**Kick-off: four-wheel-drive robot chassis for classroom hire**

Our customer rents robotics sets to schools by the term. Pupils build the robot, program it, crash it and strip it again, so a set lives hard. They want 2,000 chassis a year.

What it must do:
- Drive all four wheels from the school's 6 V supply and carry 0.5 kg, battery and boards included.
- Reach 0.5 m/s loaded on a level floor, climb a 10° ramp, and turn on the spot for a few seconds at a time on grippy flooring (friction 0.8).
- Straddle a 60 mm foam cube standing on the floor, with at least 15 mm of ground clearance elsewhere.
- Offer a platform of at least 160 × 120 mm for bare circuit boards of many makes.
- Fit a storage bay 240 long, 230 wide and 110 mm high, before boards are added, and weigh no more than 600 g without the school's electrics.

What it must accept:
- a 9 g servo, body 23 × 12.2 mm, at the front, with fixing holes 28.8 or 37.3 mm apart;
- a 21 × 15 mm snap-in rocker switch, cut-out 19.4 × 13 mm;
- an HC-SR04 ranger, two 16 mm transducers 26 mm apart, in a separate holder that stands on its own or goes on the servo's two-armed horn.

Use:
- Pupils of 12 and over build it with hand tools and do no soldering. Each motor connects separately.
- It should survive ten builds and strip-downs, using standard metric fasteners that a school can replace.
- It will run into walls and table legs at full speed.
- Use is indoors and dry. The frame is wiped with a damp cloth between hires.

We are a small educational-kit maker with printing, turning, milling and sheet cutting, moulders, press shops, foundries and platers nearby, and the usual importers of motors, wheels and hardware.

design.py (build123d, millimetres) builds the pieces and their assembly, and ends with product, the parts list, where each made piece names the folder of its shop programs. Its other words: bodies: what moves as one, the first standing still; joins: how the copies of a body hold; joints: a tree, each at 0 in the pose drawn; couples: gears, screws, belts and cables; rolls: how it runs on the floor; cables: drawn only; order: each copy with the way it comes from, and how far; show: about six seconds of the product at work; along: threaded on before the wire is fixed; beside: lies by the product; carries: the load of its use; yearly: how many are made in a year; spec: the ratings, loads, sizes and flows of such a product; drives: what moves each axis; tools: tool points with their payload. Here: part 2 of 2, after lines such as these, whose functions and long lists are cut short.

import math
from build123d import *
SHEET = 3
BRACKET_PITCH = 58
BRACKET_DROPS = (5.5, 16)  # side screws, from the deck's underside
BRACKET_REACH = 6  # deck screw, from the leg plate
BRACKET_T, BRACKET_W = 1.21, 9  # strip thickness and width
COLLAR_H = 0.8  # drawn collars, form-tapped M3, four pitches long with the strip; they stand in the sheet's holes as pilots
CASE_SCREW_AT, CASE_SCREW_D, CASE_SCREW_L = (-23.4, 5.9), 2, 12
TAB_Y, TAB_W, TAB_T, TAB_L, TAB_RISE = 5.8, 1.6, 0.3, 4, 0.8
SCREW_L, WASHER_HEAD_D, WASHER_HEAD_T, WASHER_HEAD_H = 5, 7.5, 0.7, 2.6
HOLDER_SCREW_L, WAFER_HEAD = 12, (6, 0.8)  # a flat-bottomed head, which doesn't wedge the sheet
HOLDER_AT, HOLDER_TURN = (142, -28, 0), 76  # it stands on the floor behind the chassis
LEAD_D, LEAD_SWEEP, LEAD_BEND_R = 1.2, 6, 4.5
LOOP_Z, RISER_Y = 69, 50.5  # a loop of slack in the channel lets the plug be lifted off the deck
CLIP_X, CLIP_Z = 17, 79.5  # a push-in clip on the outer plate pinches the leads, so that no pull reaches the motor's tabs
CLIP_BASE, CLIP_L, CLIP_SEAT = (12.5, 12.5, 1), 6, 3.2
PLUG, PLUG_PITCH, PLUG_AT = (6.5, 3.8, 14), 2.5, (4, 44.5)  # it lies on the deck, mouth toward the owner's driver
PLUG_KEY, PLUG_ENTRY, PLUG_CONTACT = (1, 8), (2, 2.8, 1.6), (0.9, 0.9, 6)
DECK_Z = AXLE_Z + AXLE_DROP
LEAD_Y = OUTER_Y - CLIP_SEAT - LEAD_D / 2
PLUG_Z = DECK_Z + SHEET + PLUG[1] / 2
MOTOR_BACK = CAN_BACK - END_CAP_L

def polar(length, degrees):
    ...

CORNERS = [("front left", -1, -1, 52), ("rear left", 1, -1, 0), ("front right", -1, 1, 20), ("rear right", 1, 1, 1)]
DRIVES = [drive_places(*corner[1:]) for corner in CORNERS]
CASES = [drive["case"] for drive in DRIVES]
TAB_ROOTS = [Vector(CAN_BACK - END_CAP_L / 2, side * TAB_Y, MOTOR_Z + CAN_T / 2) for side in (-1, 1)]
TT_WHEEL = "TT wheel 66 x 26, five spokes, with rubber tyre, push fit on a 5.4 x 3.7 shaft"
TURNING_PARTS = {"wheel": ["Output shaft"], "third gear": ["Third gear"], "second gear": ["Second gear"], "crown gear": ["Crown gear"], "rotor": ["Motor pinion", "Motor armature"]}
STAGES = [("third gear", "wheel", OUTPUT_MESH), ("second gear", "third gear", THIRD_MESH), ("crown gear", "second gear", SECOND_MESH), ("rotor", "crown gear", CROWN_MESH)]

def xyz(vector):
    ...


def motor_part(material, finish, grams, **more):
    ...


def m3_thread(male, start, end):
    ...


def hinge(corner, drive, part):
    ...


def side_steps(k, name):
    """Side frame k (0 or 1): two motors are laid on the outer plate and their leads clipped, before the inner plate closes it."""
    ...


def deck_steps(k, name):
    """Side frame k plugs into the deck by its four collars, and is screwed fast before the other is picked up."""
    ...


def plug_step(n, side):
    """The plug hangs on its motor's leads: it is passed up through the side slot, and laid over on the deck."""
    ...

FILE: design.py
def lead(corner, case, pole):
    """One motor lead: from its solder tab past the bracket, through the clip, round the slack loop and up into the plug."""
    _, end, side, _ = corner
    tab = (case * Location(TAB_ROOTS[pole] + Vector(-TAB_L, 0, TAB_RISE - TAB_T / 2))).position
    upper = 1 if tab.Z > (case * Location((MOTOR_BACK, 0, 0))).position.Z else -1
    lane, height, inward = side * LEAD_Y, CLIP_Z + upper * LEAD_D / 2, [-end, 0, 0]
    x, inboard, up = end * (PLUG_AT[0] - upper * PLUG_PITCH / 2), [0, -side, 0], [0, 0, 1]
    way = [(tab, xyz(-Plane(case).x_dir))]
    if upper > 0:
        way.append(((tab.X - end * LEAD_SWEEP, lane + side * LEAD_D, tab.Z + LEAD_SWEEP / 2), [-end, -side * 0.25, 0]))
    way += [((end * (BRACKET_PITCH - BRACKET_W) / 2, lane, height), inward),
            ((end * (CLIP_X - CLIP_L / 2), lane, height), inward),
            ((x, lane, LOOP_Z), [0, 0, -1]),
            ((x, side * (LEAD_Y + RISER_Y) / 2, LOOP_Z - (LEAD_Y - RISER_Y) / 2), inboard),
            ((x, side * RISER_Y, LOOP_Z), up),
            ((x, side * RISER_Y, PLUG_Z - LEAD_BEND_R), up),
            ((x, side * (RISER_Y - LEAD_BEND_R), PLUG_Z), inboard),
            ((x, side * (PLUG_AT[1] - PLUG_ENTRY[2]), PLUG_Z), inboard)]
    return {"d": LEAD_D, "finish": ("red plastic", "black plastic")[pole], "through": [["frame", xyz(at), heading] for at, heading in way]}


NUMBERED = list(enumerate(CORNERS, 1))
WHEELS = [f"{name} wheel" for name, *_ in CORNERS]
BRACKET_THREADS = [m3_thread(False, [0, drop, -COLLAR_H], [0, drop, BRACKET_T]) for drop in BRACKET_DROPS]
BRACKET_THREADS.append(m3_thread(False, [0, -COLLAR_H, BRACKET_REACH], [0, BRACKET_T, BRACKET_REACH]))

product = {
    "name": "Four-wheel-drive polycarbonate robot chassis",
    "yearly": 2000,
    "pieces": {
        "Deck": {"folder": "deck", "material": "PC", "finish": "black plastic"},
        "Leg plate": {"folder": "leg_plate", "material": "PC", "finish": "black plastic"},
        "Angle bracket": {"folder": "angle_bracket", "material": "steel DC01", "finish": "zinc steel", "threads": BRACKET_THREADS},
        "Sensor upright": {"folder": "sensor_upright", "material": "PC", "finish": "black plastic"},
        "Sensor foot": {"folder": "sensor_foot", "material": "PC", "finish": "black plastic"},
        "Bracket screw": {"bought": "DIN 967 M3x5 cross-recessed washer-head screw", "material": "steel", "finish": "chrome", "grams": 0.8,
                          "threads": [m3_thread(True, [0, 0, 0], [0, 0, -SCREW_L])]},
        "Motor bolt": {"bought": "ISO7045 M3x30"},
        "Holder screw": {"bought": "M3x12 cross-recessed wafer-head screw, head 6 x 0.8", "material": "steel", "finish": "zinc steel", "grams": 0.7,
                         "threads": [m3_thread(True, [0, 0, 0], [0, 0, -HOLDER_SCREW_L])]},
        "Nut": {"bought": "ISO4032 M3"},
        "Motor plug": {"bought": "JST RCY wire-to-wire plug, 2 poles, keyed, 3 A", "material": "nylon", "finish": "black plastic", "grams": 0.4},
        "Wire clip": {"bought": "self-adhesive push-in wire clip 12.5 x 12.5, for two 1.2 mm leads", "material": "nylon", "finish": "black plastic", "grams": 0.3},
        "Rim": {"bought": TT_WHEEL, "material": "ABS", "finish": "#f8e41c plastic", "grams": 14},
        "Tyre": {"bought": TT_WHEEL, "material": "rubber NR", "finish": "#3c3c46 rubber", "grams": 20},
        "Gearbox base": motor_part("ABS", "#efe020 plastic", 3.3),
        "Gearbox cover": motor_part("ABS", "#efe020 plastic", 3.3),
        "Case screw": motor_part("steel", "zinc steel", 0.35, threads=[{"male": True, "d": CASE_SCREW_D, "pitch": -0.8, "from": [0, 0, 0], "to": [0, 0, -CASE_SCREW_L]}]),
        "Gear pin": motor_part("steel", "steel", 0.25),
        "Output shaft": motor_part("nylon", "white plastic", 1.2),
        "Third gear": motor_part("acetal", "white plastic", 0.3),
        "Second gear": motor_part("acetal", "white plastic", 0.3),
        "Crown gear": motor_part("acetal", "white plastic", 0.3),
        "Motor pinion": motor_part("acetal", "white plastic", 0.05),
        "Motor armature": motor_part("steel", "copper", 6.8),
        "Motor can": motor_part("steel", "zinc steel", 5.5),
        "Motor magnet": motor_part("ferrite", "dark grey plastic", 2.3),
        "Motor end cap": motor_part("nylon", "black plastic", 1.0),
        "Motor tab": motor_part("brass", "brass", 0.02),
        "Motor strap": motor_part("PC", "clear", 0.4, flexible=True),
    },
    "bodies": {
        "frame": ["Deck-1"],
        **{f"{corner[0]} {part}": [f"{piece}-{n}" for piece in pieces + ["Rim", "Tyre"] * (part == "wheel")]
           for n, corner in NUMBERED for part, pieces in TURNING_PARTS.items()},
    },
    "joins": [*[[f"Rim-{n}", f"Output shaft-{n}", "press"] for n, _ in NUMBERED],
              *[[f"Wire clip-{n}", f"Leg plate-{2 + side}", "glue"] for n, (_, _, side, _) in NUMBERED],  # by its own adhesive tape
              *[[f"Motor plug-{n}", "Deck-1", "rests"] for n, _ in NUMBERED]],
    "joints": [hinge(corner, drive, part) for corner, drive in zip(CORNERS, DRIVES) for part in TURNING_PARTS],
    "couples": [{"follows": f"{corner[0]} {part}", "drive": f"{corner[0]} {before}", "ratio": -mesh[2] / mesh[1],
                 "between": [f"{TURNING_PARTS[part][0]}-{n}", f"{TURNING_PARTS[before][0]}-{n}"]}
                for n, corner in NUMBERED for part, before, mesh in STAGES],
    "drives": [{"joint": wheel, "by": [f"Motor can-{n}", f"Motor armature-{n}"], "rated": 0.02, "peak": 0.08, "speed": 1200, "brake": False}
               for n, wheel in enumerate(WHEELS, 1)],
    "tools": [{"on": "Deck-1", "at": [0, 0, DECK_Z + SHEET], "payload_kg": 0.5}],
    "rolls": {"along": [-1, 0, 0], "wheels": [[wheel, f"Tyre-{n}"] for n, wheel in enumerate(WHEELS, 1)]},
    # The kit has no cell, board or switch. Each motor's red and black 26 AWG leads end in its own 3 A plug, for the owner's electrics:
    # Supply, 6 V, 3.4 A peak: five NiMH AA cells (alkaline ones sag too far in a turn), a 3 A fuse, and a rocker switch in the plus, which stops all four motors.
    # Four motor rails, 6 V, 1.2 A peak: each a MOSFET H-bridge, a 100 nF suppressor and a resettable fuse that holds 0.4 A and trips at 0.8 A, on a stall.
    # That fuse can let the 0.7 A of a long turn pass, so each motor's leads still need one of their own, whose rating tests must set.
    # Motor plug-1 feeds the front left motor, -2 the rear left, -3 the front right, -4 the rear right. No brakes, encoders or sensors.
    # With its payload it runs on 0.25 A a motor; a pivot on a grippy floor asks 0.04 N m and 0.7 A of each, for seconds at a time.
    "cables": [lead(corner, case, pole) for corner, case in zip(CORNERS, CASES) for pole in (0, 1)],
    "order": [
        *side_steps(0, "left"),
        *side_steps(1, "right"),
        {"put": ["Deck-1"]},
        *deck_steps(0, "left"),
        *deck_steps(1, "right"),
        *[plug_step(n, side) for n, (_, _, side, _) in NUMBERED],
        *[{"put": [f"Rim-{n}", f"Tyre-{n}"], "from": [0, side, 0], "travel": 20} for n, (_, _, side, _) in NUMBERED],
        {"group": "holder", "steps": [
            {"put": ["Sensor foot-1"]},
            {"put": ["Sensor upright-1"], "from": [0, 0, 1], "travel": 10},
            {"put": ["Nut-9"], "from": xyz(polar(1, HOLDER_TURN - 90)), "travel": 12},
            {"put": ["Holder screw-1"], "from": [0, 0, -1], "travel": 15}]},  # finger-tight, 0.03 N m: 9 MPa on the T-slot's ledges
        {"put": ["@holder"], "from": [0, 0, 1], "travel": 20},
    ],
    "beside": ["Sensor foot-1", "Sensor upright-1", "Holder screw-1", "Nut-9"],
    "show": [{"move": {"roll": 300}, "seconds": 2}, {"move": {"roll": -100}, "seconds": 2.5}, {"move": {"roll": 0}, "seconds": 1.5}],
    "carries": [{"on": ["Deck-1"], "newtons": 5}],
    "spec": {"grams": 470, "volts": 6},
}
